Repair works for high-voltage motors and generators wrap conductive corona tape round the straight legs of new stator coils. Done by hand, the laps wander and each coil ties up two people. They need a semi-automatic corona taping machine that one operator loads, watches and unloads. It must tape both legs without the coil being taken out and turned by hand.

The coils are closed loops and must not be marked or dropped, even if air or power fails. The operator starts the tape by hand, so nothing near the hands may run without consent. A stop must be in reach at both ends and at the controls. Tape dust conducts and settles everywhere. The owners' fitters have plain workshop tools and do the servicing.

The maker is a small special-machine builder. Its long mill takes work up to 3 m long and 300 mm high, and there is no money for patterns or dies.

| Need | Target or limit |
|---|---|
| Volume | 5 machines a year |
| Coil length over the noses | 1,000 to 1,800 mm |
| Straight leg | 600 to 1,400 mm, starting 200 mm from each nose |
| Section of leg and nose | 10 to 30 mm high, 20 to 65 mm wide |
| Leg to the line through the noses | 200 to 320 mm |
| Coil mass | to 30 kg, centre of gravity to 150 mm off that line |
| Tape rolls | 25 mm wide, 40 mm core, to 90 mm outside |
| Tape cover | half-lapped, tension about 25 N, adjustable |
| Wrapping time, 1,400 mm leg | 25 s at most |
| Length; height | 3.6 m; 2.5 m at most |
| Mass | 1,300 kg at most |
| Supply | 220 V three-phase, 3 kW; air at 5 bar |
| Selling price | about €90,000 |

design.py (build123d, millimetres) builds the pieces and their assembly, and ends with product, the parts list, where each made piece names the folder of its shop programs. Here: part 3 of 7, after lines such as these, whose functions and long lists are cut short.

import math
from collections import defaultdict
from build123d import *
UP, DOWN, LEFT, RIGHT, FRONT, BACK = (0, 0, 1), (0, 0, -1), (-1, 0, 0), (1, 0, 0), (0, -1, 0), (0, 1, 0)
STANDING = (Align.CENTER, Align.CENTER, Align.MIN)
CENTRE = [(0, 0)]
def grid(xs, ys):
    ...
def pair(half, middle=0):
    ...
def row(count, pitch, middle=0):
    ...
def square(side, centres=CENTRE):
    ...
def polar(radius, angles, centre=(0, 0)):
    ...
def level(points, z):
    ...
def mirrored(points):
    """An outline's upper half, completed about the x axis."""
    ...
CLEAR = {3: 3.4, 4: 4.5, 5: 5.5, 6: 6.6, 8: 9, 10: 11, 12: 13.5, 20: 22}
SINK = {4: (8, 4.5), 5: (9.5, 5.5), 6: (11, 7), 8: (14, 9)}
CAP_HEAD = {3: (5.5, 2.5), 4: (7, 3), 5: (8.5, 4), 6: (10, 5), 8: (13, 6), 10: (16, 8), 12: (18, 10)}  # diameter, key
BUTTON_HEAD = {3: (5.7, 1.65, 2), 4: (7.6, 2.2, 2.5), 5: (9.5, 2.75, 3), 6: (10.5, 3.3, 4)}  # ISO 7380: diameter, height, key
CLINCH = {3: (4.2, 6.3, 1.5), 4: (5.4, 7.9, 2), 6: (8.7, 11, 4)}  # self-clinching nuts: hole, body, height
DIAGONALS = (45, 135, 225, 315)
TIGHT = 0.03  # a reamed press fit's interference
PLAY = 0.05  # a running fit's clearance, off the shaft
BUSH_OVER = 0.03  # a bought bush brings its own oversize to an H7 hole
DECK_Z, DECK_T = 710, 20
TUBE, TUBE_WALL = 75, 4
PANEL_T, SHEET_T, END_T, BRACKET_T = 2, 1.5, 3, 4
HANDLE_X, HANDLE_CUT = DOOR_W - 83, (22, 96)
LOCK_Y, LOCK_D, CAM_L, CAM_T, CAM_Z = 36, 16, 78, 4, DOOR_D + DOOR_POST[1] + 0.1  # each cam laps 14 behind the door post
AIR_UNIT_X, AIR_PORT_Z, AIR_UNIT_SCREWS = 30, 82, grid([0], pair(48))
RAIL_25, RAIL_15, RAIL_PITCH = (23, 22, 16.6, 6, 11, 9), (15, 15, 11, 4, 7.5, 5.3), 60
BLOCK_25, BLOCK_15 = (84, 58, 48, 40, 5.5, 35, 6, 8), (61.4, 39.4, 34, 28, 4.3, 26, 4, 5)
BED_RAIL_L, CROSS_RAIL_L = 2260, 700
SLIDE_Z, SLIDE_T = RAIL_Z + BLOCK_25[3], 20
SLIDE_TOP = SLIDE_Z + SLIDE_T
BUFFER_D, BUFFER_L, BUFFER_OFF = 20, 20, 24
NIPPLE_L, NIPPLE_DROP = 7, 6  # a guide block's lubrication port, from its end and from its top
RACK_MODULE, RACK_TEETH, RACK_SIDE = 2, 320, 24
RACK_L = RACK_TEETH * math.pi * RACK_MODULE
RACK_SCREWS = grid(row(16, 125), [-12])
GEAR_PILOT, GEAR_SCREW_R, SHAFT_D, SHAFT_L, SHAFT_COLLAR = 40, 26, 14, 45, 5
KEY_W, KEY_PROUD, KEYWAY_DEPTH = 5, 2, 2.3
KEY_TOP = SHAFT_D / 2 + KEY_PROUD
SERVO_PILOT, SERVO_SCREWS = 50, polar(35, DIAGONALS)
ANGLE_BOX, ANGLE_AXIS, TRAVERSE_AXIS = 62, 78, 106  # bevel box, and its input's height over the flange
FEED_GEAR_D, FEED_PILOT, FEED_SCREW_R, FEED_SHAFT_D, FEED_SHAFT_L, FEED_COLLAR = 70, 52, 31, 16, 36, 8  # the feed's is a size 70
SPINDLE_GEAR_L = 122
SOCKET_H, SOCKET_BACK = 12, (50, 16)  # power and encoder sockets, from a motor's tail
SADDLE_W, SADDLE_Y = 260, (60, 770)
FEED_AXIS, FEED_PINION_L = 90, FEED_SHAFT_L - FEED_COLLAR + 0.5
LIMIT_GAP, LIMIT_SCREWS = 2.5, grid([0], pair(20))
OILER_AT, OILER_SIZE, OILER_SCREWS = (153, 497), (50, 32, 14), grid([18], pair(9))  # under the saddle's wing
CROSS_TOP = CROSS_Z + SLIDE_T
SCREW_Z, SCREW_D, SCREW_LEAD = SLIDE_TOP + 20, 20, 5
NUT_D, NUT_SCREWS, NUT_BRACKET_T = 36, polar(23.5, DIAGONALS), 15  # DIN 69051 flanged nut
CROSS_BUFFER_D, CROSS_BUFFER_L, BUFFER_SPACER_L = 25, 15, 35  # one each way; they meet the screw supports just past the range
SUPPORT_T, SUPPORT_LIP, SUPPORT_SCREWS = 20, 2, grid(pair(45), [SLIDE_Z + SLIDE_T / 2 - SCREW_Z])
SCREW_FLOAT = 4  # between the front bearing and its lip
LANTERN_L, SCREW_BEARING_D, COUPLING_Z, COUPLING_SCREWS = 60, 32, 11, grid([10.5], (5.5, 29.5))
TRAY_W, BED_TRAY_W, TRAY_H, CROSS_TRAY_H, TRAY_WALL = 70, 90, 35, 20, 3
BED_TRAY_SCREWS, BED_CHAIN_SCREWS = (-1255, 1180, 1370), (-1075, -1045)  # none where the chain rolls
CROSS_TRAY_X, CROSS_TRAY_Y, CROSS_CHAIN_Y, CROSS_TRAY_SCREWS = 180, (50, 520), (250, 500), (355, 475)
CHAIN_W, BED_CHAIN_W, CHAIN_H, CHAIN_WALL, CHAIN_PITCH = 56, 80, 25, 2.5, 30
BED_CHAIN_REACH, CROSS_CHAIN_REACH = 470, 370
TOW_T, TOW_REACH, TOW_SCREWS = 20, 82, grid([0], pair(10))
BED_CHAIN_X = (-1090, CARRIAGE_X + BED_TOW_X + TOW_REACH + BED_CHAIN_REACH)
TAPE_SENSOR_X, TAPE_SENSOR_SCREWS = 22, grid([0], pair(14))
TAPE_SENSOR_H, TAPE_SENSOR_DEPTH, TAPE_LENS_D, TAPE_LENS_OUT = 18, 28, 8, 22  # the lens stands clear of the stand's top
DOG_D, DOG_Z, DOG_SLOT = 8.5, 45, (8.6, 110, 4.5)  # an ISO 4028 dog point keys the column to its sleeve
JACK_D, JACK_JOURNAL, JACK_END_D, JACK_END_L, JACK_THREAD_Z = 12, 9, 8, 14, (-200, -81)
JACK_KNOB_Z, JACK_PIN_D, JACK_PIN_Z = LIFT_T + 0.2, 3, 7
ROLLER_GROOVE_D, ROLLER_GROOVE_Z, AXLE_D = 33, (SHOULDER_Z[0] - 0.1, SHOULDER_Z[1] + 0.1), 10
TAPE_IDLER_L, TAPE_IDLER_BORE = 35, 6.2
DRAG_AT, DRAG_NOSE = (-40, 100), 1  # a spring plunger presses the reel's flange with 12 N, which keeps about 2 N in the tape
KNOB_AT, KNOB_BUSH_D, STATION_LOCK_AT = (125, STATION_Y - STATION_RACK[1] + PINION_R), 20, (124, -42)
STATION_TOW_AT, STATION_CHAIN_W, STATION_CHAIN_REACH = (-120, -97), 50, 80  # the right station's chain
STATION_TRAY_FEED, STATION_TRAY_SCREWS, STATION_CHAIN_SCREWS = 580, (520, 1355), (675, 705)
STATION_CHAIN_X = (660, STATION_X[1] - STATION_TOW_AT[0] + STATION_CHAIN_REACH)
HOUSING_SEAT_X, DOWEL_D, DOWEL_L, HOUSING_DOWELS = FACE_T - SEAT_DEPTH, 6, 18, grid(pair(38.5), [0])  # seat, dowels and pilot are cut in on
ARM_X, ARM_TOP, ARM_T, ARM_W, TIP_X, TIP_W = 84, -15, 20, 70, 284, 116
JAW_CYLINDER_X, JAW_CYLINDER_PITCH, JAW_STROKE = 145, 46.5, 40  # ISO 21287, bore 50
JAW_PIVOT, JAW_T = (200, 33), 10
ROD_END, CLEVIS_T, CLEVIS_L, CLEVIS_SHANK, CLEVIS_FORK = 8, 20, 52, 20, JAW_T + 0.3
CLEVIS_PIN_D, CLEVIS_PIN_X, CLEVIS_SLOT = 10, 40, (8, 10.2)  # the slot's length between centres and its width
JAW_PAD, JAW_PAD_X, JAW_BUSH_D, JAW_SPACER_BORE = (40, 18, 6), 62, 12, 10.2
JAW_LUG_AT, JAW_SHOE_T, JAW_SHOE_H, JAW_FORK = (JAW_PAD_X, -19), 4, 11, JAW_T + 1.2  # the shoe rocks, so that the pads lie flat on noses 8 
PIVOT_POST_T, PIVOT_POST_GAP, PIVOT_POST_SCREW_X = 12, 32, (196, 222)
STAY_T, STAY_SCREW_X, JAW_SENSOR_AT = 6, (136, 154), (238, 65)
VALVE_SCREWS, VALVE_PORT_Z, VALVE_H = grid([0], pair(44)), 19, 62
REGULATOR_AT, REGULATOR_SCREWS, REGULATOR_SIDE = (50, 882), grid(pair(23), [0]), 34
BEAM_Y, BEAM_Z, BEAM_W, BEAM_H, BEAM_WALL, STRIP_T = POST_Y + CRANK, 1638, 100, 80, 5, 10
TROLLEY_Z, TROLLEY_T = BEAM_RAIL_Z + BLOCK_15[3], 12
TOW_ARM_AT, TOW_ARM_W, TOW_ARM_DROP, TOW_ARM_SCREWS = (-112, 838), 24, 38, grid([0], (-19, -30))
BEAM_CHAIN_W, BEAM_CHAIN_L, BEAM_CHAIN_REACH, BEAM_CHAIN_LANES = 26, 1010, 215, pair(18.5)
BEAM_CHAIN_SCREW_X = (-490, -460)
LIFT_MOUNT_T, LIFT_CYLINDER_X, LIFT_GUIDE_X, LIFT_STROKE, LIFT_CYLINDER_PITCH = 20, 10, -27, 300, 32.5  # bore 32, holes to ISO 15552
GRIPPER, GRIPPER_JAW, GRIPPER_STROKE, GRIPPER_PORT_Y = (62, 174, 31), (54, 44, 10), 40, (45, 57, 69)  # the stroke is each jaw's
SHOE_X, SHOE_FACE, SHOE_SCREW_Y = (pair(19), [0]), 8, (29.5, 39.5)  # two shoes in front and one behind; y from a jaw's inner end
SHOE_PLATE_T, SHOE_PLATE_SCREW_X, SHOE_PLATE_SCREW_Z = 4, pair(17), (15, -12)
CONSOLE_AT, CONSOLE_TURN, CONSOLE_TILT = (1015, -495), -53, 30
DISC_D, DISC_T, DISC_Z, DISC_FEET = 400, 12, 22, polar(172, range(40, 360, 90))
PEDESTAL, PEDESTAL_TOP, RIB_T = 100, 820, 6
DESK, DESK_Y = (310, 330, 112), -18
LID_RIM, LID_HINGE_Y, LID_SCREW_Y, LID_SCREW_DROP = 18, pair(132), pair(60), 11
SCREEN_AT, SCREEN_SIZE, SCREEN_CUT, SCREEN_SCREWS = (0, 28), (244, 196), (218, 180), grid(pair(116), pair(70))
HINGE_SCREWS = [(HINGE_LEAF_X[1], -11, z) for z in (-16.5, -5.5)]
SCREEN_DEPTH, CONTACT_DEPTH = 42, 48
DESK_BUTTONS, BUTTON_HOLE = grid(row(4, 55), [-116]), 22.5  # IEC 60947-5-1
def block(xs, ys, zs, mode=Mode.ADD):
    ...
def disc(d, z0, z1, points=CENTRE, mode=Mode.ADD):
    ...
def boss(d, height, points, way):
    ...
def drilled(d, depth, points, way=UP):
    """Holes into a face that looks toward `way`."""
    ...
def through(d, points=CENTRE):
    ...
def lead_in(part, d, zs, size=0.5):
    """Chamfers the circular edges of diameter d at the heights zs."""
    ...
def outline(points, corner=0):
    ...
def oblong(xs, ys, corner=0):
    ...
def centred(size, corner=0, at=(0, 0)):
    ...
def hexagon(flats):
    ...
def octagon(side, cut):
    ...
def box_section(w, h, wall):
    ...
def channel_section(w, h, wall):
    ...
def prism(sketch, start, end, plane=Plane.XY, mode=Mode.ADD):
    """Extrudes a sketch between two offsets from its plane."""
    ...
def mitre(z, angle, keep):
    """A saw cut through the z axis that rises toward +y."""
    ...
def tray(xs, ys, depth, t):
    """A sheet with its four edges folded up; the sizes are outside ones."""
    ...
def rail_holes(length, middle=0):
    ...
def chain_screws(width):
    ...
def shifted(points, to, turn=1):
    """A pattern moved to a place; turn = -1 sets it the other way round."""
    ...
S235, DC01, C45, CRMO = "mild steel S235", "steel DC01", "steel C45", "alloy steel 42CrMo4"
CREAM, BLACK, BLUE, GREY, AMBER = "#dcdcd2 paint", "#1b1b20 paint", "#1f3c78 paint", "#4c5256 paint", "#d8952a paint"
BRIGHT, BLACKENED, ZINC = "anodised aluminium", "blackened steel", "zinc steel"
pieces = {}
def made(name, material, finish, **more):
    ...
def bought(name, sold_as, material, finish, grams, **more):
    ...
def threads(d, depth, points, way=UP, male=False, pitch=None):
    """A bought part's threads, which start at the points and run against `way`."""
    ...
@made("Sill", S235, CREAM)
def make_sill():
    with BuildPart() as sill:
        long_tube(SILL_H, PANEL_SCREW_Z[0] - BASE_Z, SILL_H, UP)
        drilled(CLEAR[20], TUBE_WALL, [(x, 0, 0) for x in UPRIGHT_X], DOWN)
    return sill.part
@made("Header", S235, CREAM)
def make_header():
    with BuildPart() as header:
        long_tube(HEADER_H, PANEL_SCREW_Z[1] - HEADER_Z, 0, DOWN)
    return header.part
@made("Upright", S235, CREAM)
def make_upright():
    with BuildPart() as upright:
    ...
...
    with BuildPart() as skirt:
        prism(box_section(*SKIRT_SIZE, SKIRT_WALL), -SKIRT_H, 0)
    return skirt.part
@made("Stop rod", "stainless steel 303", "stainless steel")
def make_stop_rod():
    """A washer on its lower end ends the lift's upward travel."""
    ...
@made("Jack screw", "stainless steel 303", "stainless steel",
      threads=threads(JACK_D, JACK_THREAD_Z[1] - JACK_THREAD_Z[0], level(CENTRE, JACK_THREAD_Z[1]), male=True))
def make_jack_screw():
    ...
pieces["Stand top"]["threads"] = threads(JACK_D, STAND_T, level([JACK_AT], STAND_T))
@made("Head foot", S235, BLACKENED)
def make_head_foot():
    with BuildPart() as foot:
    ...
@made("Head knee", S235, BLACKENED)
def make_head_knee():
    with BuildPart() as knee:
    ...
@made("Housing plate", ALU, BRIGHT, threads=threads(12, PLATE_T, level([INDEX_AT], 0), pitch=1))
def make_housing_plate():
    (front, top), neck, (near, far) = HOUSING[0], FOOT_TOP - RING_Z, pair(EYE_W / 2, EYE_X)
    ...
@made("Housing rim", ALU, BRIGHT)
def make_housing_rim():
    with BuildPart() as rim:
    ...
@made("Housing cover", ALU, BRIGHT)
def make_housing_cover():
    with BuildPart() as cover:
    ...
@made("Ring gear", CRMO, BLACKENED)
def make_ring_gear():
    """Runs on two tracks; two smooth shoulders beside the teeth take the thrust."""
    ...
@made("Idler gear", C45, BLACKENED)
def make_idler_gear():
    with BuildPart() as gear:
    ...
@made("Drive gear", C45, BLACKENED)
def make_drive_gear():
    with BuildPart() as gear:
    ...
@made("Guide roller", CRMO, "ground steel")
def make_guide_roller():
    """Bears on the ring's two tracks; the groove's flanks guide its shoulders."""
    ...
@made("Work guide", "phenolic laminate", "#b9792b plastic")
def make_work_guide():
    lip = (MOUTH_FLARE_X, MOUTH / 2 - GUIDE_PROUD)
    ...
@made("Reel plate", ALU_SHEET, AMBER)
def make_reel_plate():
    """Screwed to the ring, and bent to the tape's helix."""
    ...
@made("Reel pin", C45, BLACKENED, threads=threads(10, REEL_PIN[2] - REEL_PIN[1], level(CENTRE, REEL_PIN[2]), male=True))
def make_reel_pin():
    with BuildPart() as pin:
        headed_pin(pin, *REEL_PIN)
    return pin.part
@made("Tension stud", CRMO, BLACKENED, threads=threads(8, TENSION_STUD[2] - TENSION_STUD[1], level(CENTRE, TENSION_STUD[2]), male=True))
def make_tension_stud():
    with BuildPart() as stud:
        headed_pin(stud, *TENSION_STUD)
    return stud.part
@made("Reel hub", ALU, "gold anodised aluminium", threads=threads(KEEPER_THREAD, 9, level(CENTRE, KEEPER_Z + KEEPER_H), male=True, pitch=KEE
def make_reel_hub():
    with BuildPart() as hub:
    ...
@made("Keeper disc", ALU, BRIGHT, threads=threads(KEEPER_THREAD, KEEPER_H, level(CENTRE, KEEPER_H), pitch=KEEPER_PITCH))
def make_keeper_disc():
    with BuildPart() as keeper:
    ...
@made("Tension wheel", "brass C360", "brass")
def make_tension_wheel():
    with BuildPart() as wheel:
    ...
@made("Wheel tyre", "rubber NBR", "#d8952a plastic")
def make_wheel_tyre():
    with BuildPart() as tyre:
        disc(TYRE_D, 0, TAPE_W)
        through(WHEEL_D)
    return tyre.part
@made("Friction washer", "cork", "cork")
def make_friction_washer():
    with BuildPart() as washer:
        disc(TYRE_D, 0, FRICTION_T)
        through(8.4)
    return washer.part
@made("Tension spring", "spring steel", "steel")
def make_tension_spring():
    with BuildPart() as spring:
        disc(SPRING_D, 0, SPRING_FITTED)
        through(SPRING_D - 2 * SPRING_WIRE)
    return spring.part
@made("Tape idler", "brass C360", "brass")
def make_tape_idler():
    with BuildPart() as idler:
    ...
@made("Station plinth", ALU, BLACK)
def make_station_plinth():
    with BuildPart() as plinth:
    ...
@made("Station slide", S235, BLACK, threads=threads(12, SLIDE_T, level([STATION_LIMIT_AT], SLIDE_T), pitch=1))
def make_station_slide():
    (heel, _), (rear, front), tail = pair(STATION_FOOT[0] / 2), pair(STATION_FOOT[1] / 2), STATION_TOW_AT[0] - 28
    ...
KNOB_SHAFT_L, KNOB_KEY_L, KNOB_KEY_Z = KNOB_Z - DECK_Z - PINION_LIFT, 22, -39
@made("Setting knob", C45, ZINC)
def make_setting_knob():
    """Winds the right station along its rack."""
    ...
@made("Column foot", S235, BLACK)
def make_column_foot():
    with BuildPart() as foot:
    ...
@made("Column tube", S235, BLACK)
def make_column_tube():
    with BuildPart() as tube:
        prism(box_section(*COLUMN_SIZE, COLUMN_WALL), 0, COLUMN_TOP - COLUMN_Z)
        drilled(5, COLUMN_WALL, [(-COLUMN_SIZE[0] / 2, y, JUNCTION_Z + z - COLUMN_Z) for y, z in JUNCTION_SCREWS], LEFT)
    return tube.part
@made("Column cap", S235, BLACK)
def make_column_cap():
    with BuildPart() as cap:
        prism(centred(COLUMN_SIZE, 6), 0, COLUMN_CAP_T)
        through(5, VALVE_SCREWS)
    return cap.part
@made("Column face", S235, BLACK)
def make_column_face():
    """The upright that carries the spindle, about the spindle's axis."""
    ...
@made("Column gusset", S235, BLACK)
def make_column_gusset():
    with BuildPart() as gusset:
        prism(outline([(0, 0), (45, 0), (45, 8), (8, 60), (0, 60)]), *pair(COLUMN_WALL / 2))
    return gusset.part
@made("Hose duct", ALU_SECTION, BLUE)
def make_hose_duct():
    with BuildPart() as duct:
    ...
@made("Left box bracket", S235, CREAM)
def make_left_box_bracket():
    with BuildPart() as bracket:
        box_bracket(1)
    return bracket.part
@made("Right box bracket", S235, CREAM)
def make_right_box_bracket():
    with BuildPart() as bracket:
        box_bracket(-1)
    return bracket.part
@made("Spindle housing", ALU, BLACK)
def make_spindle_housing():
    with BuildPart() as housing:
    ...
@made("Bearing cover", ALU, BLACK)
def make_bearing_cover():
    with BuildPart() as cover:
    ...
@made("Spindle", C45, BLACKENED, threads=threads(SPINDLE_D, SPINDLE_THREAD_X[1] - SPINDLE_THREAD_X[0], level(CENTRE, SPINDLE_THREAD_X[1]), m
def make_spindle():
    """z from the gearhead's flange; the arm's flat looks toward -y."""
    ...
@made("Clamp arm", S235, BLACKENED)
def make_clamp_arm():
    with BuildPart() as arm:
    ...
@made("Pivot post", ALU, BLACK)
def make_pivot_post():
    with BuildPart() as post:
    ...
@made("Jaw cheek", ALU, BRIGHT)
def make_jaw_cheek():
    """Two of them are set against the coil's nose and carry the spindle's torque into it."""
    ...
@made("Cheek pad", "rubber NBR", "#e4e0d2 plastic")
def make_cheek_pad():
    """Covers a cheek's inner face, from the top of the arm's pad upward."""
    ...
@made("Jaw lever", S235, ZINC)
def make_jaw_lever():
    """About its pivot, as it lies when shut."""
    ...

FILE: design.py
@made("Clevis", CRMO, ZINC)
def make_clevis():
    """x along the rod. The lever's pin runs in a slot that is square to the rod, which so pushes straight at every nose height."""
    with BuildPart() as fork:
        with BuildSketch() as side:
            add(outline(mirrored([(0, 9), (22, 9), (30, 13), (CLEVIS_L, 13)])))
            fillet(side.vertices().sort_by(Axis.X)[2:], 7)
            with Locations((CLEVIS_PIN_X, 0)):
                SlotCenterToCenter(*CLEVIS_SLOT, rotation=90, mode=Mode.SUBTRACT)
        extrude(amount=CLEVIS_T / 2, both=True)
        block((CLEVIS_SHANK, CLEVIS_L), pair(CLEVIS_T), pair(CLEVIS_FORK / 2), Mode.SUBTRACT)
        drilled(10, CLEVIS_SHANK, level(CENTRE, 0), LEFT)
    return fork.part


@made("Jaw shoe", S235, ZINC)
def make_jaw_shoe():
    """A fork that rocks on the lever's lug; about its pin."""
    half, floor = JAW_PAD[0] / 2, JAW_SHOE_T - JAW_SHOE_H
    side = [(half, -JAW_SHOE_H), (half, floor), (5, 7)]
    with BuildPart() as shoe:
        prism(outline([*side, *[(-x, y) for x, y in reversed(side)]]), *pair(JAW_PAD[1] / 2))
        block(pair(half), (floor, 7), pair(JAW_FORK / 2), Mode.SUBTRACT)
        through(DOWEL_D - TIGHT)
    return shoe.part


@made("Jaw pad", "rubber NBR", "#e4e0d2 plastic")
def make_jaw_pad():
    with BuildPart() as pad:
        prism(centred(JAW_PAD, 3), 0, JAW_PAD[2])
    return pad.part


JAW_SPACER_L = (PIVOT_POST_GAP - JAW_T) / 2 - 0.1


@made("Jaw spacer", "brass C360", "brass")
def make_jaw_spacer():
    with BuildPart() as spacer:
        disc(17, 0, JAW_SPACER_L)
        through(JAW_SPACER_BORE)
    return spacer.part


@made("Sensor stay", S235, BLACKENED, threads=threads(12, STAY_T, level([JAW_SENSOR_AT], STAY_T), pitch=1))
def make_sensor_stay():
    with BuildPart() as stay:
        prism(outline([(124, -34), (164, -34), (164, 2), (258, 60), (244, 84), (124, 16)], 5), 0, STAY_T)
        through(CLEAR[5], grid(STAY_SCREW_X, [ARM_TOP - ARM_T / 2]))
        through(12, [JAW_SENSOR_AT])
    return stay.part


# ---------------------------------------------------------------- console

@made("Console disc", S235, CREAM)
def make_console_disc():
    with BuildPart() as foot:
        disc(DISC_D, 0, DISC_T)
        through(10, DISC_FEET)
        through(86)  # the conduit comes up into the post
    return foot.part


PEDESTAL_L = PEDESTAL_TOP - DISC_Z - DISC_T


@made("Console post", S235, CREAM)
def make_console_post():
    with BuildPart() as post:
        prism(box_section(PEDESTAL, PEDESTAL, TUBE_WALL), 0, PEDESTAL_L + PEDESTAL)
        mitre(PEDESTAL_L, CONSOLE_TILT, Keep.BOTTOM)
    return post.part


@made("Console rib", S235, CREAM)
def make_console_rib():
    with BuildPart() as rib:
        prism(outline([(0, 0), (42, 0), (42, 8), (6, 135), (0, 135)]), *pair(RIB_T / 2))
    return rib.part


LID_NUTS = [(-DESK[0] / 2, y, DESK[2] + PANEL_T - LID_SCREW_DROP) for y in LID_SCREW_Y]
HINGE_NUTS = [(DESK[0] / 2, y - along, DESK[2] + PANEL_T - LID_RIM + z) for y in LID_HINGE_Y for _, z, along in HINGE_SCREWS]


@made("Console box", DC01, CREAM)
def make_console_box():
    with BuildPart() as box:
        tray(pair(DESK[0] / 2), pair(DESK[1] / 2), DESK[2] - 1.2, PANEL_T)  # the walls end in the bends of the lid
        through(60, [(0, -DESK_Y)])
        drilled(CLINCH[4][0], PANEL_T, LID_NUTS, LEFT)
        drilled(CLINCH[4][0], PANEL_T, HINGE_NUTS, RIGHT)
    return box.part


LID_SIZE = [side + 2 * PANEL_T + 0.4 for side in DESK[:2]]


@made("Console lid", DC01, CREAM)
def make_console_lid():
    """Lies on its face."""
    with BuildPart() as lid:
        tray(pair(LID_SIZE[0] / 2), pair(LID_SIZE[1] / 2), LID_RIM, PANEL_T)
        prism(centred(SCREEN_CUT, 1, SCREEN_AT), 0, PANEL_T, mode=Mode.SUBTRACT)
        through(CLEAR[3], shifted(SCREEN_SCREWS, SCREEN_AT))
        through(BUTTON_HOLE, DESK_BUTTONS)
        drilled(CLEAR[4], PANEL_T, [(LID_SIZE[0] / 2, y, LID_SCREW_DROP) for y in LID_SCREW_Y], RIGHT)
    return lid.part


# ---------------------------------------------------------------- standard parts

def make_cap_screw(d, length):
    head, key = CAP_HEAD[d]
    with BuildPart() as screw:
        disc(d, -length, 0)
        disc(head, 0, d)
        prism(hexagon(key), 0.45 * d, d, mode=Mode.SUBTRACT)
    return screw.part


def make_button_screw(d, length):
    head, height, key = BUTTON_HEAD[d]
    with BuildPart() as screw:
        disc(d, -length, 0)
        disc(head, 0, 0.3 * height)
        with Locations((0, 0, 0.3 * height)):
            Cone(head / 2, 0.22 * head, 0.7 * height, align=STANDING)
        prism(hexagon(key), 0.4 * height, height, mode=Mode.SUBTRACT)
    return screw.part


def make_flange_screw(d, length):
    with BuildPart() as screw:
        add(make_button_screw(d, length))
        disc(2.35 * d, 0, 0.2 * d)
    return screw.part


def make_clinch_nut(d):
    hole, body, height = CLINCH[d]
    with BuildPart() as nut:
        disc(hole, -0.9, 0)
        disc(body, 0, height)
        through(d)
    return nut.part


def make_earth_stud():
    with BuildPart() as stud:
        disc(6, 0, 12)
    return stud.part


def make_nut(d, flats, height):
    with BuildPart() as nut:
        prism(hexagon(flats), 0, height)
        through(d)
    return nut.part


def make_ring(bore, outside, height):
    """Washers, spacers, bushes and bearing rings."""
    with BuildPart() as ring:
        disc(outside, 0, height)
        through(bore)
    return ring.part


def make_dowel(length, d=AXLE_D):
    with BuildPart() as dowel:
        disc(d, 0, length)
        lead_in(dowel, d, [0, length], d / 10)
    return dowel.part


def make_set_screw(d=5, length=5):
    with BuildPart() as screw:
        disc(d, -length, 0)
        prism(hexagon(d / 2), -0.4 * d, 0, mode=Mode.SUBTRACT)
    return screw.part


def make_locking_nut(d, flats, height, overall):
    with BuildPart() as nut:
        prism(hexagon(flats), 0, height)
        disc(flats - 1, height, overall)
        through(d)
    return nut.part


@bought("Dog screw", "dog-point set screw ISO 4028 M12 x 35", "steel", BLACKENED, 22, threads=threads(12, 29, level(CENTRE, 35), male=True))
def make_dog_screw():
    with BuildPart() as screw:
        disc(DOG_D, 0, 6)
        disc(12, 6, 35)
        prism(hexagon(6), 27, 35, mode=Mode.SUBTRACT)
    return screw.part


BEARING_7207 = "angular contact ball bearing 7207 B 2RS, 35 x 72 x 17"
pieces.update({
    "Foot nut": {"bought": "ISO4032 M20"},
    "Thin nut M10": {"bought": "ISO4035 M10"},
    "Rod nut": {"bought": "ISO4035 M10x1.25"},
    "Tension nut": {"bought": "ISO7040 M8"},
    "Locking nut M10": {"bought": "ISO7040 M10"},
    "Dog screw nut": {"bought": "ISO4035 M12"},
    "Earth nut": {"bought": "ISO4032 M6"},
    "Earth stud": {"bought": "STUD M6x12"},
    **{f"Clinch nut M{d}": {"bought": f"CLINCH M{d}"} for d in CLINCH},
    "Washer M8": {"bought": "ISO7089 M8"},
    "Pin clip": {"bought": "DIN6799 8"},
    "Set screw": {"bought": "ISO4026 M5x5"},
    "Axle pin": {"bought": "ISO2338 10x36"},
    "Jaw pin": {"bought": "parallel pin ISO 2338 10 h8 x 55", "material": "steel", "finish": "ground steel", "grams": 34},
    "Dowel": {"bought": "ISO2338 6x18"},
    "Foot dowel": {"bought": "ISO2338 8x30"},
    "Knob pin": {"bought": "ISO2338 3x14"},
    "Rod stud": {"bought": "ISO4026 M10x30"},
    "Wave washer": {"bought": "DIN137 M6"},
    "Bearing 6000 inner": {"bought": "BEARING 6000"},
    "Bearing 6000 outer": {"bought": "BEARING 6000"},
    "Bearing 6002 inner": {"bought": "BEARING 6002"},
    "Bearing 6002 outer": {"bought": "BEARING 6002"},
    "Bearing 7207 inner": {"bought": BEARING_7207, "material": "bearing steel", "finish": "ground steel", "grams": 100},
    "Bearing 7207 outer": {"bought": BEARING_7207, "material": "bearing steel", "finish": "ground steel", "grams": 185},
    "Bearing spacer": {"bought": "shim ring DIN 988 10 x 14 x 2", "material": "steel", "finish": "steel", "grams": 1.2},
    "Pivot washer": {"bought": "nylon spacer washer 5.3 x 12 x 3.8", "material": "pa6", "finish": "white plastic", "grams": 0.4},
    "Earth lock washer": {"bought": "toothed lock washer DIN 6798 A6.4", "material": "steel", "finish": ZINC, "grams": 0.35},
    "Lock washer M6": {"bought": "wedge-locking washer pair M6, 10.8 x 1.8", "material": "steel", "finish": ZINC, "grams": 0.8},
    "Large washer M5": {"bought": "large washer M5, 20 x 1.5", "material": "steel", "finish": ZINC, "grams": 3.4},
    "Large washer M6": {"bought": "large washer ISO 7093 M6, 18 x 1.6", "material": "steel", "finish": ZINC, "grams": 2.8},
    "Large washer M8": {"bought": "large washer ISO 7093 M8, 24 x 2", "material": "steel", "finish": ZINC, "grams": 6},
    "Lever washer": {"bought": "hardened washer M8, 20 x 2", "material": "steel", "finish": BLACKENED, "grams": 4},
    "Swivel washer": {"bought": "heavy washer M8, 35 x 3", "material": "steel", "finish": ZINC, "grams": 21},
    "Jaw bush": {"bought": "wrapped plain bush 10 x 12 x 10", "material": "bronze", "finish": "bronze", "grams": 3},
    "Guide bush": {"bought": "sintered bronze bush 20 x 25 x 40", "material": "bronze", "finish": "bronze", "grams": 50},
    "Sensor nut": {"bought": "sensor lock nut M12 x 1", "material": "brass", "finish": "nickel", "grams": 4, "threads": threads(12, 4, level(CENTRE, 4), pitch=1)},
    "Button nut": {"bought": "panel nut M22 x 1.5", "material": "pa6", "finish": "black plastic", "grams": 2, "threads": threads(22, 6, level(CENTRE, 6), pitch=1.5)},
    "Small gland nut": {"bought": "gland lock nut M12 x 1.5", "material": "pa6", "finish": "grey plastic", "grams": 1, "threads": threads(12, 5, level(CENTRE, 5), pitch=1.5)},
    "Gland nut": {"bought": "gland lock nut M32 x 1.5", "material": "pa6", "finish": "grey plastic", "grams": 3, "threads": threads(32, 6, level(CENTRE, 6), pitch=1.5)},
})


def slotted_nut(d, outside, height):
    disc(outside, 0, height)
    through(d)
    with PolarLocations(outside / 2, 4):
        Box(4, 4, height, align=STANDING, mode=Mode.SUBTRACT)


@bought("Spindle lock nut", "self-locking bearing nut KM7, M35 x 1.5", "steel", "steel", 70, threads=threads(35, 8, level(CENTRE, 8), pitch=1.5))
def make_spindle_lock_nut():
    with BuildPart() as nut:
        slotted_nut(35, 52, 7)
        disc(44, 7, 8)
        through(35)
    return nut.part


@bought("Screw lock nut", "self-locking bearing nut KM2, M15 x 1", "steel", "steel", 10, threads=threads(15, 5, level(CENTRE, 5), pitch=1))
def make_screw_lock_nut():
    with BuildPart() as nut:
        slotted_nut(15, 25, 4)
        disc(20, 4, 5)
        through(15)
    return nut.part


def shoulder_screw(d, length, thread):
    """The shoulder stands on z = 0; the thread below it is one size smaller."""
    disc(d - 1, -thread, 0)
    disc(d, 0, length)
    disc(d + 4, length, length + 1.5 + d / 2)
    prism(hexagon(d / 2), length + 2, length + d, mode=Mode.SUBTRACT)


@bought("Lower pivot", "shoulder screw 5 x 6, M4", "steel", BLACKENED, 3.5, threads=threads(4, 6, level(CENTRE, 0), male=True))
def make_lower_pivot():
    with BuildPart() as screw:
        shoulder_screw(5, 6, 6)
    return screw.part


@bought("Upper pivot", "shoulder screw 5 x 8, M4", "steel", BLACKENED, 4, threads=threads(4, 6, level(CENTRE, 0), male=True))
def make_upper_pivot():
    """Its longer shoulder takes up the tolerance of the welded frame."""
    with BuildPart() as screw:
        shoulder_screw(5, 8, 6)
    return screw.part


@bought("Idler screw", "shoulder screw 6 x 35, M5", "steel", BLACKENED, 10, threads=threads(5, 6, level(CENTRE, 0), male=True))
def make_idler_screw():
    with BuildPart() as screw:
        shoulder_screw(6, TAPE_IDLER_L, 6)
    return screw.part


@bought("Knob key", "parallel key DIN 6885 A 5 x 5 x 22", "steel", "steel", 4)
def make_knob_key():
    with BuildPart() as key:
        with BuildSketch(Plane.YZ.offset(KEY_TOP - KEY_W)):
            SlotOverall(KNOB_KEY_L, KEY_W, rotation=90)
        extrude(amount=KEY_W)
    return key.part


@bought("Knob bush", "flanged sintered bronze bush 14 x 20 x 26", "bronze", "bronze", 33)
def make_knob_bush():
    with BuildPart() as bush:
        disc(KNOB_BUSH_D + BUSH_OVER, -23.5, 0)
        disc(26, 0, 3)
        through(SHAFT_D + 0.02)
    return bush.part


def levelling_foot(d, base, flats, shoulder, top):
    disc(base, 0, 0.2 * shoulder)
    with Locations((0, 0, 0.2 * shoulder)):
        Cone(base / 2, flats / 2, 0.4 * shoulder, align=STANDING)
    prism(hexagon(flats), 0.6 * shoulder, shoulder)
    disc(d, shoulder, top)


@bought("Levelling foot", "steel levelling foot M20 x 100, base 80, 2000 kg", "steel", BLACKENED, 850, threads=threads(20, 100, level(CENTRE, 145), male=True))
def make_levelling_foot():
    with BuildPart() as foot:
        levelling_foot(20, 80, 30, 45, 145)
    return foot.part


@bought("Console foot", "levelling foot M10 x 50, base 40", "steel", ZINC, 70, threads=threads(10, 50, level(CENTRE, 66), male=True))
def make_console_foot():
    with BuildPart() as foot:
        levelling_foot(10, 40, 16, 16, 66)
    return foot.part


@bought("Buffer", "rubber buffer 20 x 20, stud M6", "rubber", "black rubber", 14, threads=threads(6, 9, level(CENTRE, 0), male=True))
@bought("Carriage buffer", "rubber buffer 30 x 20, stud M8", "rubber", "black rubber", 32, threads=threads(8, 12, level(CENTRE, 0), male=True))
@bought("Cross buffer", "rubber buffer 25 x 15, stud M6", "rubber", "black rubber", 17, threads=threads(6, 9, level(CENTRE, 0), male=True))
def make_buffer(d, stud, length=BUFFER_L):
    with BuildPart() as buffer:
        disc(d, 0, length)
        disc(stud, -1.5 * stud, 0)
    return buffer.part


@bought("Buffer spacer", "hexagon spacer M6 x 35, male and female, 10 across flats", "steel", ZINC, 23,
        threads=[*threads(6, 10, level(CENTRE, 0), male=True), *threads(6, 12, level(CENTRE, BUFFER_SPACER_L))])
def make_buffer_spacer():
    with BuildPart() as spacer:
        prism(hexagon(10), 0, BUFFER_SPACER_L)
        disc(6, -10, 0)
        drilled(6, 12, level(CENTRE, BUFFER_SPACER_L))
    return spacer.part


@bought("Grease nipple", "straight cone-head grease nipple M6", "steel", ZINC, 3.1, threads=threads(6, 5.5, level(CENTRE, 0), male=True))
def make_grease_nipple():
    with BuildPart() as nipple:
        disc(6, -5.5, 0)
        prism(hexagon(7), 0, 3)
        disc(5, 3, 7)
        with Locations((0, 0, 7)):
            Cone(3.25, 1.6, 3.5, align=STANDING)
        through(2)
    return nipple.part


@bought("Jack knob", "star knob 40, DIN 6336 C, with a steel hub, bore 8 H7, cross-drilled", "pa6", "black plastic", 25)
def make_jack_knob():
    with BuildPart() as knob:
        with BuildSketch(Plane.XY.offset(13)) as star:
            Circle(20)
            with PolarLocations(22.5, 7):
                Circle(6, mode=Mode.SUBTRACT)
            fillet(star.vertices(), 2)
        extrude(amount=12)
        disc(14, 0, 13)
        disc(JACK_END_D, 0, JACK_END_L + 1, mode=Mode.SUBTRACT)
        drilled(JACK_PIN_D, 14, [(7, 0, JACK_PIN_Z)], RIGHT)
    return knob.part


@bought("Swivel knob", "ball knob 32 on a stem, stud M6 x 12", "bakelite", "black plastic", 35, threads=threads(6, 12, level(CENTRE, 0), male=True))
def make_swivel_knob():
    with BuildPart() as knob:
        disc(6, -12, 0)
        disc(11, 0, 20)
        with Locations((0, 0, 32)):
            Sphere(16)
    return knob.part


@bought("Drag plunger", "spring plunger M5 x 18, acetal pin, thread lock, 5 to 18 N", "steel", BLACKENED, 1.9, threads=threads(5, 18, level(CENTRE, -DRAG_NOSE), male=True))
def make_drag_plunger():
    with BuildPart() as plunger:
        disc(5, -18 - DRAG_NOSE, -DRAG_NOSE)
        disc(2.4, -DRAG_NOSE, 0)
        block(pair(2.5), pair(0.4), (-18 - DRAG_NOSE, -17 - DRAG_NOSE), Mode.SUBTRACT)
    return plunger.part

def clamping_lever(d, stud):
    disc(d, -stud, 0)
    disc(d + 6, 0, 8)
    disc(d + 10, 8, 32)
    prism(outline([(0, 18), (62, 34), (62, 42), (0, 30)], 2), *pair(5), Plane.XZ)


@bought("Swivel lever", "adjustable clamping lever M8 x 25, lever 63 mm", "zinc", "black plastic", 80, threads=threads(8, 25, level(CENTRE, 0), male=True))
def make_swivel_lever():
    with BuildPart() as lever:
        clamping_lever(8, 25)
    return lever.part


@bought("Station lever", "adjustable clamping lever M12 x 63, brass tip, lever 63 mm", "zinc", "black plastic", 150, threads=threads(12, 63, level(CENTRE, 0), male=True))
def make_station_lever():
    with BuildPart() as lever:
        clamping_lever(12, 63)
    return lever.part


# ---------------------------------------------------------------- guides, racks and chains

GUIDE_25 = "profile rail and carriage 25, standard, cut to length, 26.5 kN"
GUIDE_15 = "profile rail and carriage 15, standard, cut to length, 11.4 kN"


def rail_section(size, play=0):
    w, h, n = size[0] / 2 + play, size[1], size[2] / 2 + play
    side = [(w, 0), (w, 0.45 * h), (n, 0.58 * h), (n, 0.68 * h), (w, 0.8 * h), (w, 0.95 * h + play), (w - 0.05 * h, h + play)]
    return outline([*side, *[(-x, y) for x, y in reversed(side)]])


def profile_rail(size, length):
    prism(rail_section(size), *pair(length / 2), Plane.YZ)
    with Locations(*[(x, 0, size[1]) for x in rail_holes(length)]):
        CounterBoreHole(CLEAR[size[3]] / 2, size[4] / 2, size[5])


def guide_block(size, rail):
    length, steel, width, height, gap, pitch, thread, depth = size
    block(pair(steel / 2), pair(width / 2), (gap, height))
    block(pair(length / 2), pair(width / 2), (gap, height - 2))
    prism(rail_section(rail, 0.05), *pair(length / 2), Plane.YZ, Mode.SUBTRACT)
    drilled(thread, depth, level(square(pitch), height))
    boss(thread, NIPPLE_L, [(length / 2, 0, height - NIPPLE_DROP)], RIGHT)


@bought("Bed rail", GUIDE_25, "bearing steel", "ground steel", 7250)
def make_bed_rail():
    with BuildPart() as rail:
        profile_rail(RAIL_25, BED_RAIL_L)
    return rail.part


@bought("Cross rail", GUIDE_25, "bearing steel", "ground steel", 2250)
def make_cross_rail():
    with BuildPart() as rail:
        profile_rail(RAIL_25, CROSS_RAIL_L)
    return rail.part


@bought("Beam rail", GUIDE_15, "bearing steel", "ground steel", 3280)
def make_beam_rail():
    with BuildPart() as rail:
        profile_rail(RAIL_15, BED_RAIL_L)
    return rail.part


@bought("Guide block", GUIDE_25, "bearing steel", BLACKENED, 510, threads=threads(6, 8, level(square(BLOCK_25[5]), BLOCK_25[3])))
def make_guide_block():
    with BuildPart() as carriage:
        guide_block(BLOCK_25, RAIL_25)
    return carriage.part


@bought("Beam block", GUIDE_15, "bearing steel", "ground steel", 180, threads=threads(4, 5, level(square(BLOCK_15[5]), BLOCK_15[3])))
def make_beam_block():
    with BuildPart() as carriage:
        guide_block(BLOCK_15, RAIL_15)
    return carriage.part


@bought("Rack", "gear rack module 2, 24 x 24 x 2010, hardened, drilled", C45, BLACKENED, 8100)
def make_rack():
    """The pitch line lies on the x axis, the teeth toward +y, with a gap at x = 0."""
    step, lean = math.pi * RACK_MODULE, math.tan(math.radians(20))
    flank = [(step / 4 + y * lean, y) for y in (-1.25 * RACK_MODULE, RACK_MODULE)]
    tooth = [*flank, *[(step - x, y) for x, y in reversed(flank)]]
    teeth = [(k * step - RACK_L / 2 + x, y) for k in range(RACK_TEETH) for x, y in tooth]
    back, root = RACK_MODULE - RACK_SIDE, flank[0][1]
    with BuildPart() as rack:
        prism(outline([(-RACK_L / 2, back), (-RACK_L / 2, root), *teeth, (RACK_L / 2, root), (RACK_L / 2, back)]), 0, RACK_SIDE)
        with Locations(*level(RACK_SCREWS, RACK_SIDE)):
            CounterBoreHole(CLEAR[6] / 2, SINK[6][0] / 2, SINK[6][1])
    return rack.part


BALL_SCREW = "ball screw and nut 20 x 5, thread 720 long, 15.2 kN"
SCREW_L = SADDLE_Y[1] - SADDLE_Y[0] + SUPPORT_T - 9 - SCREW_FLOAT


@bought("Ball screw", BALL_SCREW, "bearing steel", "ground steel", 1650, threads=threads(15, 10, level(CENTRE, -16), male=True, pitch=1))
def make_ball_screw():
    """The fixed bearings' shoulder lies on z = 0."""
    with BuildPart() as screw:
        disc(SCREW_D, 0, SCREW_L)
        disc(15, -26, 0)
        disc(15.01, SCREW_L, SCREW_L + 10)  # the floating bearing is pressed on
        disc(12, -44, -26)
    return screw.part


@bought("Ball nut", BALL_SCREW, "bearing steel", "ground steel", 330)
def make_ball_nut():
    with BuildPart() as nut:
        disc(58, 0, 10)
        block(pair(29), pair(22), (0, 10), Mode.INTERSECT)
        disc(NUT_D - 0.02, -41, 0)
        boss(6, NIPPLE_L + 1, [(28, 0, 5)], RIGHT)  # grease nipple
        through(SCREW_D + 0.1)
        through(CLEAR[6], NUT_SCREWS)
    return nut.part


@bought("Coupling", "slit clamping shaft coupling 30 x 35, bores 12 and 14", "aluminium", "aluminium", 50,
        threads=threads(4, 9, [(x, -0.75, z) for x, z in COUPLING_SCREWS], BACK))
def make_coupling():
    with BuildPart() as coupling:
        disc(30, 0, 35)
        through(12)
        disc(SHAFT_D, 17, 35, mode=Mode.SUBTRACT)
        for zs in ((0, 11), (24, 35)):
            block((0, 15), pair(0.75), zs, Mode.SUBTRACT)
        for d, depth in ((7.5, 11), (CLEAR[4], 15), (4, 30)):
            drilled(d, depth, [(x, 15, z) for x, z in COUPLING_SCREWS], BACK)
    return coupling.part


BED_CHAIN = "cable chain 25 x 80, radius 38, with dividers and end brackets, bed length"
CROSS_CHAIN = "cable chain 25 x 56, radius 38, with dividers and end brackets, cross slide length"
BEAM_CHAIN = "cable chain 25 x 26, radius 38, with dividers and end brackets, trolley length"
STATION_CHAIN = "cable chain 25 x 50, radius 38, with dividers and end brackets, station length"


def lying_chain(span, screws, width=CHAIN_W, screw=5):
    prism(channel_section(width, CHAIN_H, CHAIN_WALL), *span, Plane.YZ)
    with Locations(*[(x, 0, CHAIN_H) for x in range(span[0] + CHAIN_PITCH, span[1], CHAIN_PITCH)]):
        Box(5, width, 16, mode=Mode.SUBTRACT)
    through(CLEAR[screw], grid(screws, [0]))


def carried_chain(reach, drop, width=CHAIN_W, screw=5):
    """Its end lies on the tow bracket at the origin; it runs toward +x and curls down onto the lying run, `drop` below."""
    inner = drop / 2
    for across, r0, r1, start, mode in ((width, inner, inner + CHAIN_H, 12, Mode.ADD),
                                        (width - 2 * CHAIN_WALL, inner + CHAIN_WALL, inner + CHAIN_H - CHAIN_WALL, 0, Mode.SUBTRACT)):
        with BuildSketch() as side:
            with BuildLine():
                ThreePointArc(*polar(r1, (90, 0, -90), (reach, -inner)))
                ThreePointArc(*polar(r0, (90, 0, -90), (reach, -inner)))
                Line((reach, -inner - r0), (reach, -inner - r1))
                Polyline((reach, r1 - inner), (start, r1 - inner), (start, r0 - inner), (reach, r0 - inner))
            make_face()
        prism(side.sketch, *pair(across / 2), Plane.XZ, mode)
    block((0, 2 * reach), pair(width), (-2 * drop, 0.5 - drop), Mode.SUBTRACT)
    block((-10, 12), pair(width / 2), (0, CHAIN_WALL))
    joints = [Pos(x, 0, CHAIN_H) for x in range(reach, CHAIN_PITCH, -CHAIN_PITCH)]
    joints += [Pos(reach, 0, -inner) * Rot(0, turn, 0) * Pos(0, 0, inner + CHAIN_H) for turn in (36, 72, 108)]
    with Locations(*joints):
        Box(4, width, 14, mode=Mode.SUBTRACT)
        Box(16, width - 2 * CHAIN_WALL, 8, mode=Mode.SUBTRACT)
    through(CLEAR[screw], chain_screws(width))


@bought("Bed chain lying run", BED_CHAIN, "pa6", "black plastic", 1250)
def make_bed_chain_lying_run():
    with BuildPart() as chain:
        lying_chain(BED_CHAIN_X, BED_CHAIN_SCREWS, BED_CHAIN_W)
    return chain.part


BED_CHAIN_DROP = SLIDE_TOP + TOW_T - DECK_Z - TRAY_WALL - CHAIN_H
CROSS_CHAIN_DROP = CROSS_TOP + TOW_T - SLIDE_TOP - TRAY_WALL - CHAIN_H


@bought("Bed chain carried run", BED_CHAIN, "pa6", "black plastic", 390)
def make_bed_chain_carried_run():
    with BuildPart() as chain:
        carried_chain(BED_CHAIN_REACH, BED_CHAIN_DROP, BED_CHAIN_W)
    return chain.part


@bought("Station chain lying run", STATION_CHAIN, "pa6", "black plastic", 280)
def make_station_chain_lying_run():
    with BuildPart() as chain:
        lying_chain(STATION_CHAIN_X, STATION_CHAIN_SCREWS, STATION_CHAIN_W)
    return chain.part


@bought("Station chain carried run", STATION_CHAIN, "pa6", "black plastic", 110)
def make_station_chain_carried_run():
    with BuildPart() as chain:
        carried_chain(STATION_CHAIN_REACH, BED_CHAIN_DROP, STATION_CHAIN_W)
    return chain.part


@bought("Cross chain lying run", CROSS_CHAIN, "pa6", "black plastic", 140)
def make_cross_chain_lying_run():
    with BuildPart() as chain:
        lying_chain(CROSS_CHAIN_Y, CROSS_TRAY_SCREWS)
    return chain.part


@bought("Cross chain carried run", CROSS_CHAIN, "pa6", "black plastic", 270)
def make_cross_chain_carried_run():
    with BuildPart() as chain:
        carried_chain(CROSS_CHAIN_REACH, CROSS_CHAIN_DROP)
    return chain.part


@bought("Beam chain lying run", BEAM_CHAIN, "pa6", "black plastic", 300)
def make_beam_chain_lying_run():
    with BuildPart() as chain:
        lying_chain(pair(BEAM_CHAIN_L // 2), BEAM_CHAIN_SCREW_X, BEAM_CHAIN_W, 4)
    return chain.part


BEAM_CHAIN_DROP = TROLLEY_Z - TOW_ARM_DROP - BEAM_Z - TRAY_WALL - CHAIN_H


@bought("Beam chain carried run", BEAM_CHAIN, "pa6", "black plastic", 110)
def make_beam_chain_carried_run():
    with BuildPart() as chain:
        carried_chain(BEAM_CHAIN_REACH, BEAM_CHAIN_DROP, BEAM_CHAIN_W, 4)
    return chain.part


# ---------------------------------------------------------------- motors and cylinders

FEED_DRIVE = "AC servo motor 220 V 400 W, 1.27 N m, absolute encoder, with right-angle planetary gearbox 10:1, size 70, 2800 N radial"
RING_DRIVE = "AC servo motor 220 V 400 W, 1.27 N m, high inertia, encoder, brake, with right-angle planetary gearbox 5:1"
SPINDLE_DRIVE = "AC servo motor 220 V 200 W, 0.64 N m, high inertia, absolute encoder, brake, with planetary gearbox 80:1"
TRAVERSE_DRIVE = "AC servo motor 220 V 100 W, 0.32 N m, absolute encoder, with right-angle gearbox 25:1"
CROSS_DRIVE = "AC servo motor 220 V 200 W, 0.64 N m, absolute encoder"
GEAR_THREADS = threads(5, 13, level(polar(GEAR_SCREW_R, DIAGONALS), 0), DOWN)


def gearhead_nose(length):
    """The flange lies on z = 0 and the shaft points down."""
    disc(60, 0, length)
    disc(GEAR_PILOT - 0.03, -3, 0)
    disc(17.05, -3, 25, mode=Mode.SUBTRACT)
    drilled(5, 13, level(polar(GEAR_SCREW_R, DIAGONALS), 0), DOWN)


def angle_gearhead(axis, below, above):
    """The motor stands on its +x side."""
    gearhead_nose(axis - below)
    prism(centred((ANGLE_BOX, ANGLE_BOX), 4), axis - below, axis + above)


def servo_body(side, length):
    """Flange, stator, encoder cap and two sockets, from z = 0 up."""
    prism(centred((side, side), 4), 0, 8)
    prism(octagon(side, 0.3 * side), 8, length - 28)
    prism(octagon(side - 3, 0.29 * side), length - 28, length)
    for back in SOCKET_BACK:
        block(pair(10), (side / 2 - 2, side / 2 + SOCKET_H), pair(9, length - back))


def output_shaft():
    disc(17, -SHAFT_COLLAR, 25)
    disc(SHAFT_D - 0.01, -SHAFT_L, -SHAFT_COLLAR)
    block((0, KEY_TOP), pair(KEY_W / 2 - 0.01), (2 - SHAFT_L, -7))


@bought("Feed gearhead", FEED_DRIVE, "aluminium", BLACK, 2300, threads=threads(5, 13, level(polar(FEED_SCREW_R, DIAGONALS), 0), DOWN))
def make_feed_gearhead():
    with BuildPart() as gearhead:
        disc(FEED_GEAR_D, 0, FEED_AXIS - ANGLE_BOX / 2)
        prism(centred((ANGLE_BOX, ANGLE_BOX), 4), *pair(ANGLE_BOX / 2, FEED_AXIS))
        disc(FEED_PILOT - 0.03, -5, 0)
        disc(25.05, -5, 25, mode=Mode.SUBTRACT)
        drilled(5, 13, level(polar(FEED_SCREW_R, DIAGONALS), 0), DOWN)
    return gearhead.part


@bought("Feed shaft", FEED_DRIVE, "steel", "steel", 170, threads=threads(5, 13, level(CENTRE, -FEED_SHAFT_L), DOWN))
def make_feed_shaft():
    with BuildPart() as shaft:
        disc(25, -FEED_COLLAR, 25)
        disc(FEED_SHAFT_D - 0.01, -FEED_SHAFT_L, -FEED_COLLAR)
        block((0, FEED_SHAFT_D / 2 + KEY_PROUD), pair(KEY_W / 2 - 0.01), (1.5 - FEED_SHAFT_L, -1.5 - FEED_COLLAR))
        drilled(5, 13, level(CENTRE, -FEED_SHAFT_L), DOWN)
    return shaft.part


@bought("Ring gearhead", RING_DRIVE, "aluminium", BLACK, 1700, threads=GEAR_THREADS)
def make_angle_gearhead():
    with BuildPart() as gearhead:
        angle_gearhead(ANGLE_AXIS, ANGLE_BOX / 2, ANGLE_BOX / 2)
    return gearhead.part


@bought("Traverse gearhead", TRAVERSE_DRIVE, "aluminium", "aluminium", 1400, threads=GEAR_THREADS)
def make_traverse_gearhead():
    with BuildPart() as gearhead:
        angle_gearhead(TRAVERSE_AXIS, 40, 66)
    return gearhead.part


@bought("Spindle gearhead", SPINDLE_DRIVE, "steel", "#8b8790 paint", 1500, threads=GEAR_THREADS)
def make_spindle_gearhead():
    with BuildPart() as gearhead:
        gearhead_nose(62)
        disc(50, 62, SPINDLE_GEAR_L - 10)
        prism(centred((60, 60), 4), SPINDLE_GEAR_L - 10, SPINDLE_GEAR_L)
    return gearhead.part


@bought("Ring shaft", RING_DRIVE, "steel", "steel", 110, threads=threads(5, 13, level(CENTRE, -SHAFT_L), DOWN))
@bought("Spindle drive shaft", SPINDLE_DRIVE, "steel", "steel", 110)
@bought("Traverse shaft", TRAVERSE_DRIVE, "steel", "steel", 110)
def make_output_shaft():
    with BuildPart() as shaft:
        output_shaft()
        drilled(5, 13, level(CENTRE, -SHAFT_L), DOWN)
    return shaft.part


FEED_MOTOR, RING_MOTOR, SPINDLE_MOTOR, TRAVERSE_MOTOR, CROSS_MOTOR = (60, 120), (60, 150), (60, 95), (76, 155), (60, 95)  # side, length


@bought("Feed motor", FEED_DRIVE, "aluminium", BLACK, 1300)
@bought("Ring motor", RING_DRIVE, "aluminium", BLACK, 1800)
@bought("Spindle motor", SPINDLE_DRIVE, "aluminium", "#2c2a30 paint", 1350)
@bought("Traverse motor", TRAVERSE_DRIVE, "aluminium", "#4a484e paint", 1900)
def make_motor(side, length):
    with BuildPart() as motor:
        servo_body(side, length)
    return motor.part


@bought("Cross motor", CROSS_DRIVE, "aluminium", BLACK, 800)
def make_cross_motor():
    with BuildPart() as motor:
        servo_body(*CROSS_MOTOR)
        disc(SERVO_PILOT - 0.03, -3, 0)
        disc(SHAFT_D + 0.05, -3, 50, mode=Mode.SUBTRACT)
        through(CLEAR[5], SERVO_SCREWS)
    return motor.part


@bought("Cross motor shaft", CROSS_DRIVE, "steel", "steel", 95)
def make_cross_motor_shaft():
    with BuildPart() as shaft:
        disc(SHAFT_D, -30, 50)
    return shaft.part


JAW_CYLINDER = "compact air cylinder ISO 21287 50 x 40, inside thread M10, magnetic piston, reed switch, 980 N at 5 bar"
LIFT_CYLINDER = "round air cylinder 32 x 300, square front cap, magnetic piston, cushions, two reed switches, 400 N at 5 bar"
AIR_GRIPPER = "rack and pinion parallel gripper, low profile, twin air cylinder, bore 20, stroke 80, reed switch, 140 N at 5 bar"
JAW_CYLINDER_L, LIFT_CYLINDER_L = 85, LIFT_STROKE + 94
LIFT_PORT_Y, LIFT_PORT_Z, REED_Y, REED_Z = 38, (14, LIFT_CYLINDER_L - 14), 24, (50, LIFT_CYLINDER_L - 50)
JAW_PORT_Z = ARM_TOP - ARM_T - JAW_CYLINDER_L - 10


@bought("Jaw cylinder", JAW_CYLINDER, "aluminium", "#77797a paint", 620, threads=threads(8, 16, level(square(JAW_CYLINDER_PITCH), 0)))
def make_jaw_cylinder():
    with BuildPart() as body:
        prism(centred((66, 66), 7), -JAW_CYLINDER_L, 0)
        for x, y in [*grid(pair(12), pair(33)), *grid(pair(33), pair(12))]:  # sensor grooves
            block(pair(2.5, x), pair(2.5, y), (-JAW_CYLINDER_L, 0), Mode.SUBTRACT)
        drilled(16.05, 72, level(CENTRE, 0))
        drilled(8, 16, level(square(JAW_CYLINDER_PITCH), 0))
        boss(12, 10, level(grid(pair(14), [0]), -JAW_CYLINDER_L), DOWN)  # push-in fittings
    return body.part


@bought("Jaw rod", JAW_CYLINDER, "stainless steel", "stainless steel", 130, threads=threads(10, 16, level(CENTRE, ROD_END)))
def make_jaw_rod():
    with BuildPart() as rod:
        disc(16, -72, ROD_END)
        drilled(10, 16, level(CENTRE, ROD_END))
    return rod.part


@bought("Clevis pin", "hardened clevis pin 10 h11, grip 20, with a head and a groove for DIN 6799", "steel", ZINC, 17)
def make_clevis_pin():
    with BuildPart() as pin:
        disc(CLEVIS_PIN_D - PLAY, -20.2, 0)
        disc(8, -21.3, 0)  # groove to DIN 6799
        disc(CLEVIS_PIN_D - PLAY, -23.5, -21.3)
        disc(14, 0, 2)
    return pin.part


def make_pin_clip():
    with BuildPart() as clip:
        disc(16, 0, 1)
        through(8)
        prism(outline([(0, 3.3), (8, 3.3), (8, -3.3), (0, -3.3)]), 0, 1, mode=Mode.SUBTRACT)
    return clip.part


@bought("Lift cylinder", LIFT_CYLINDER, "aluminium", BRIGHT, 760, threads=threads(6, 16, level(square(LIFT_CYLINDER_PITCH), 0), DOWN))
def make_lift_cylinder():
    """Stands on its front cap."""
    with BuildPart() as body:
        disc(35, 0, LIFT_CYLINDER_L)
        prism(centred((45, 45), 4), 0, 28)
        disc(38, LIFT_CYLINDER_L - 28, LIFT_CYLINDER_L)
        boss(12, LIFT_PORT_Y, [(0, 0, z) for z in LIFT_PORT_Z], BACK)  # flow controls
        for z in REED_Z:
            block(pair(4), (0, REED_Y), pair(14, z))
        disc(30, -18, LIFT_CYLINDER_L + 4)
        disc(12.05, -18, LIFT_STROKE + 50, mode=Mode.SUBTRACT)
        drilled(6, 16, level(square(LIFT_CYLINDER_PITCH), 0), DOWN)
    return body.part


@bought("Lift rod", LIFT_CYLINDER, "chromed steel C45", "chrome", 380, threads=threads(10, 22, level(CENTRE, -26), male=True, pitch=1.25))
def make_lift_rod():
    with BuildPart() as rod:
        disc(12, -26, LIFT_STROKE + 50)
        disc(10, -48, -26)
    return rod.part


GRIPPER_ENDS = [([(x, way[1] * GRIPPER[1] / 2, SHOE_PLATE_SCREW_Z[1]) for x in SHOE_PLATE_SCREW_X], way) for way in (FRONT, BACK)]
GRIPPER_JAW_HOLES = level(grid([*SHOE_X[0], *SHOE_X[1]], SHOE_SCREW_Y), -GRIPPER_JAW[2])


@bought("Gripper", AIR_GRIPPER, "aluminium", BRIGHT, 950, threads=[t for end in GRIPPER_ENDS for t in threads(5, 14, *end)])
def make_gripper():
    width, length, height = GRIPPER
    with BuildPart() as body:
        prism(centred(GRIPPER), -height, 0)
        for half, z in ((5.05, 0), (9.05, 4.95)):  # the jaws' T-slot
            block(pair(half), pair(length / 2), (z - height, 9.05 - height), Mode.SUBTRACT)
        boss(9, 9, [(-width / 2, y, -height / 2) for y in GRIPPER_PORT_Y], LEFT)  # two push-in fittings and the switch
        for end in GRIPPER_ENDS:
            drilled(5, 14, *end)
    return body.part


@bought("Gripper jaw", AIR_GRIPPER, "steel", "steel", 190, threads=threads(4, GRIPPER_JAW[2], GRIPPER_JAW_HOLES, DOWN))
def make_gripper_jaw():
    """From its inner end, under the body; its rack runs beside the other jaw's."""
    width, length, height = GRIPPER_JAW
    with BuildPart() as jaw:
        block(pair(width / 2), (0.5, length), (-height, -0.05))
        block((0.15, 5), (0.5, length), (-1, 9))
        block((0.15, 9), (-GRIPPER_STROKE - 10, length), (5, 9))
        drilled(4, height - 0.05, GRIPPER_JAW_HOLES, DOWN)
    return jaw.part


VALVE = "5/3, exhaust centre, two coils 24 V DC 1.5 W, on a sub-base with flow controls and pilot check valves with a hand release"


@bought("Valve", f"pneumatic solenoid valve {VALVE}", "aluminium", "#262c48 paint", 420)
@bought("Twin valve", f"two pneumatic solenoid valves {VALVE}", "aluminium", "#262c48 paint", 560)
def make_valve(count):
    with BuildPart() as valve:
        block(pair(24), pair(50), (0, 6))
        prism(centred((48, 72), 3), 0, 28)
        for x in row(count, 24):
            prism(centred((22, 72), 3, (x, 0)), 28, 50)
            for y in pair(22):  # coils
                block(pair(9, x), pair(10, y), (50, VALVE_H))
        through(CLEAR[5], VALVE_SCREWS)
    return valve.part


@bought("Regulator", "miniature air regulator G1/8 with gauge and bracket", "aluminium", "#8a8778 paint", 150)
def make_regulator():
    half = REGULATOR_SIDE / 2
    with BuildPart() as regulator:
        block(pair(29), pair(9), (0, 3))
        prism(centred((REGULATOR_SIDE, REGULATOR_SIDE), 4), 0, REGULATOR_SIDE)
        disc(28, REGULATOR_SIDE, REGULATOR_SIDE + 10)
        boss(24, 22, [(0, half, half)], BACK)
        through(CLEAR[4], REGULATOR_SCREWS)
    return regulator.part


@bought("Air unit", "air service unit G1/4: lockable shut-off, filter, regulator, soft-start dump valve 24 V 3 W and pressure switch, on a foot",
        "aluminium", "#6c7075 paint", 950)
def make_air_unit():
    with BuildPart() as unit:
        block(pair(22), pair(56), (0, 3))
        disc(34, 3, 65, grid([0], pair(21)))
        block(pair(20), pair(42), (65, 100))
        disc(28, 100, 130, [(0, -21)])
        block(pair(11), (10, 42), (100, 130))  # the dump valve's coil
        boss(34, 14, [(20, -21, AIR_PORT_Z)], RIGHT)
        through(CLEAR[4], AIR_UNIT_SCREWS)
    return unit.part


OIL_PUMP = "automatic oil pump 24 V 12 W with 0.7 litre tank"


@bought("Oil tank", OIL_PUMP, "pa6", "#c08a3a plastic", 800)
def make_oil_tank():
    with BuildPart() as tank:
        block(pair(15), pair(58), (0, 3))
        prism(centred((108, 84), 6), 0, 85)
        through(CLEAR[5], PUMP_SCREWS)
    return tank.part


@bought("Oil pump", OIL_PUMP, "aluminium", BLACK, 1100)
def make_oil_pump():
    with BuildPart() as pump:
        prism(centred((100, 80), 6), 0, 5)
        disc(50, 5, 35)
        prism(centred((78, 70), 8), 35, 110)
    return pump.part


@bought("Oil distributor", "piston metering distributor for oil, five outlets for 4 mm tube", "aluminium", "aluminium", 70)
def make_oil_distributor():
    with BuildPart() as distributor:
        prism(centred(OILER_SIZE, 1), -OILER_SIZE[2], 0)
        through(CLEAR[4], OILER_SCREWS)
    return distributor.part


# ---------------------------------------------------------------- fittings and electrics

DOOR_LATCH = "flush snap-in cabinet latch 28 x 108 with pull, key lock and quarter-turn cam, keyed alike"
LOCK_END = CAM_Z + CAM_T / 2


@bought("Door handle", DOOR_LATCH, "zinc", "#4a5160 paint", 130)
def make_door_handle():
    """The door's face lies on z = 0, its inside toward +z."""
    lock = [(0, LOCK_Y)]
    with BuildPart() as handle:
        prism(centred((28, 108), 4), -3, 0)
        prism(centred(HANDLE_CUT, 2), 0, 16)
        disc(LOCK_D + 4, 16, CAM_Z - 0.1, lock)
        for y in pair(HANDLE_CUT[1] / 2):  # barbs
            block(pair(4), pair(0.4, y), (SHEET_T, SHEET_T + 2))
        prism(centred((18, 68), 3, (0, -11)), -3, 13, mode=Mode.SUBTRACT)
        prism(centred((14, 54), 2, (0, -2)), -3, 1)  # the pull
        disc(LOCK_D + 0.1, -3, CAM_Z, lock, Mode.SUBTRACT)
        disc(LOCK_D + 3.2, -3, -1, lock, Mode.SUBTRACT)
    return handle.part


@bought("Door lock", DOOR_LATCH, "zinc", "chrome", 50, threads=threads(5, 11, level(CENTRE, LOCK_END)))
def make_door_lock():
    with BuildPart() as plug:
        disc(LOCK_D + 3, -4, -1)
        disc(LOCK_D, -1, CAM_Z)
        prism(centred((8, 8)), CAM_Z, LOCK_END)
        block(pair(1), pair(4), (-4, 12), Mode.SUBTRACT)
        drilled(5, 11, level(CENTRE, LOCK_END))
    return plug.part


@bought("Door cam", DOOR_LATCH, "steel", ZINC, 45)
def make_door_cam():
    with BuildPart() as cam:
        prism(oblong((-10, CAM_L), pair(10), 8), 0, CAM_T)
        prism(centred((8.05, 8.05)), 0, CAM_T / 2, mode=Mode.SUBTRACT)
        through(CLEAR[5])
    return cam.part


@bought("Sensor", "inductive proximity sensor M12 x 1, 24 V", "brass", "nickel", 28, threads=threads(12, 45, level(CENTRE, 45), male=True, pitch=1))
def make_sensor():
    with BuildPart() as sensor:
        disc(12, 0, 45)
        disc(10, 45, 52)
    return sensor.part


@bought("Limit sensor", "inductive limit sensor, block type, range 5 on all metals, 24 V", "pbt", "black plastic", 60)
def make_limit_sensor():
    with BuildPart() as sensor:
        block(pair(13), pair(27), (0, 4))
        prism(centred((26, 26), 2), 0, SLIDE_Z - DECK_Z - LIMIT_GAP)
        through(CLEAR[5], LIMIT_SCREWS)
    return sensor.part


@bought("Tape sensor", "diffuse photoelectric sensor 24 V, range 500", "abs", "white plastic", 30)
def make_tape_sensor():
    """Looks up at the rolls as they go by, and stops the ring when one has run out."""
    with BuildPart() as sensor:
        prism(centred((28, 40), 2), 0, 4)
        prism(centred((28, TAPE_SENSOR_H), 2), 0, TAPE_SENSOR_DEPTH)
        boss(TAPE_LENS_D, 0.5, [(0, TAPE_SENSOR_H / 2, TAPE_LENS_OUT)], BACK)
        through(CLEAR[4], TAPE_SENSOR_SCREWS)
    return sensor.part


def selector_head():
    disc(29, 0, 11)
    prism(centred((8, 28), 2), 11, 26)


def push_head():
    disc(29, 0, 10)
    disc(23, 10, 14)


def mushroom_head(part):
    disc(29, 0, 11)
    disc(20, 11, 22)
    disc(40, 22, 36)
    fillet(part.edges().sort_by(Axis.Z)[-1], 6)


def contact_block():
    disc(22, -14, 0)
    block(pair(7.5), pair(7.5), (-CONTACT_DEPTH, -14))


BUTTON_THREAD = threads(22, 14, level(CENTRE, 0), male=True, pitch=1.5)
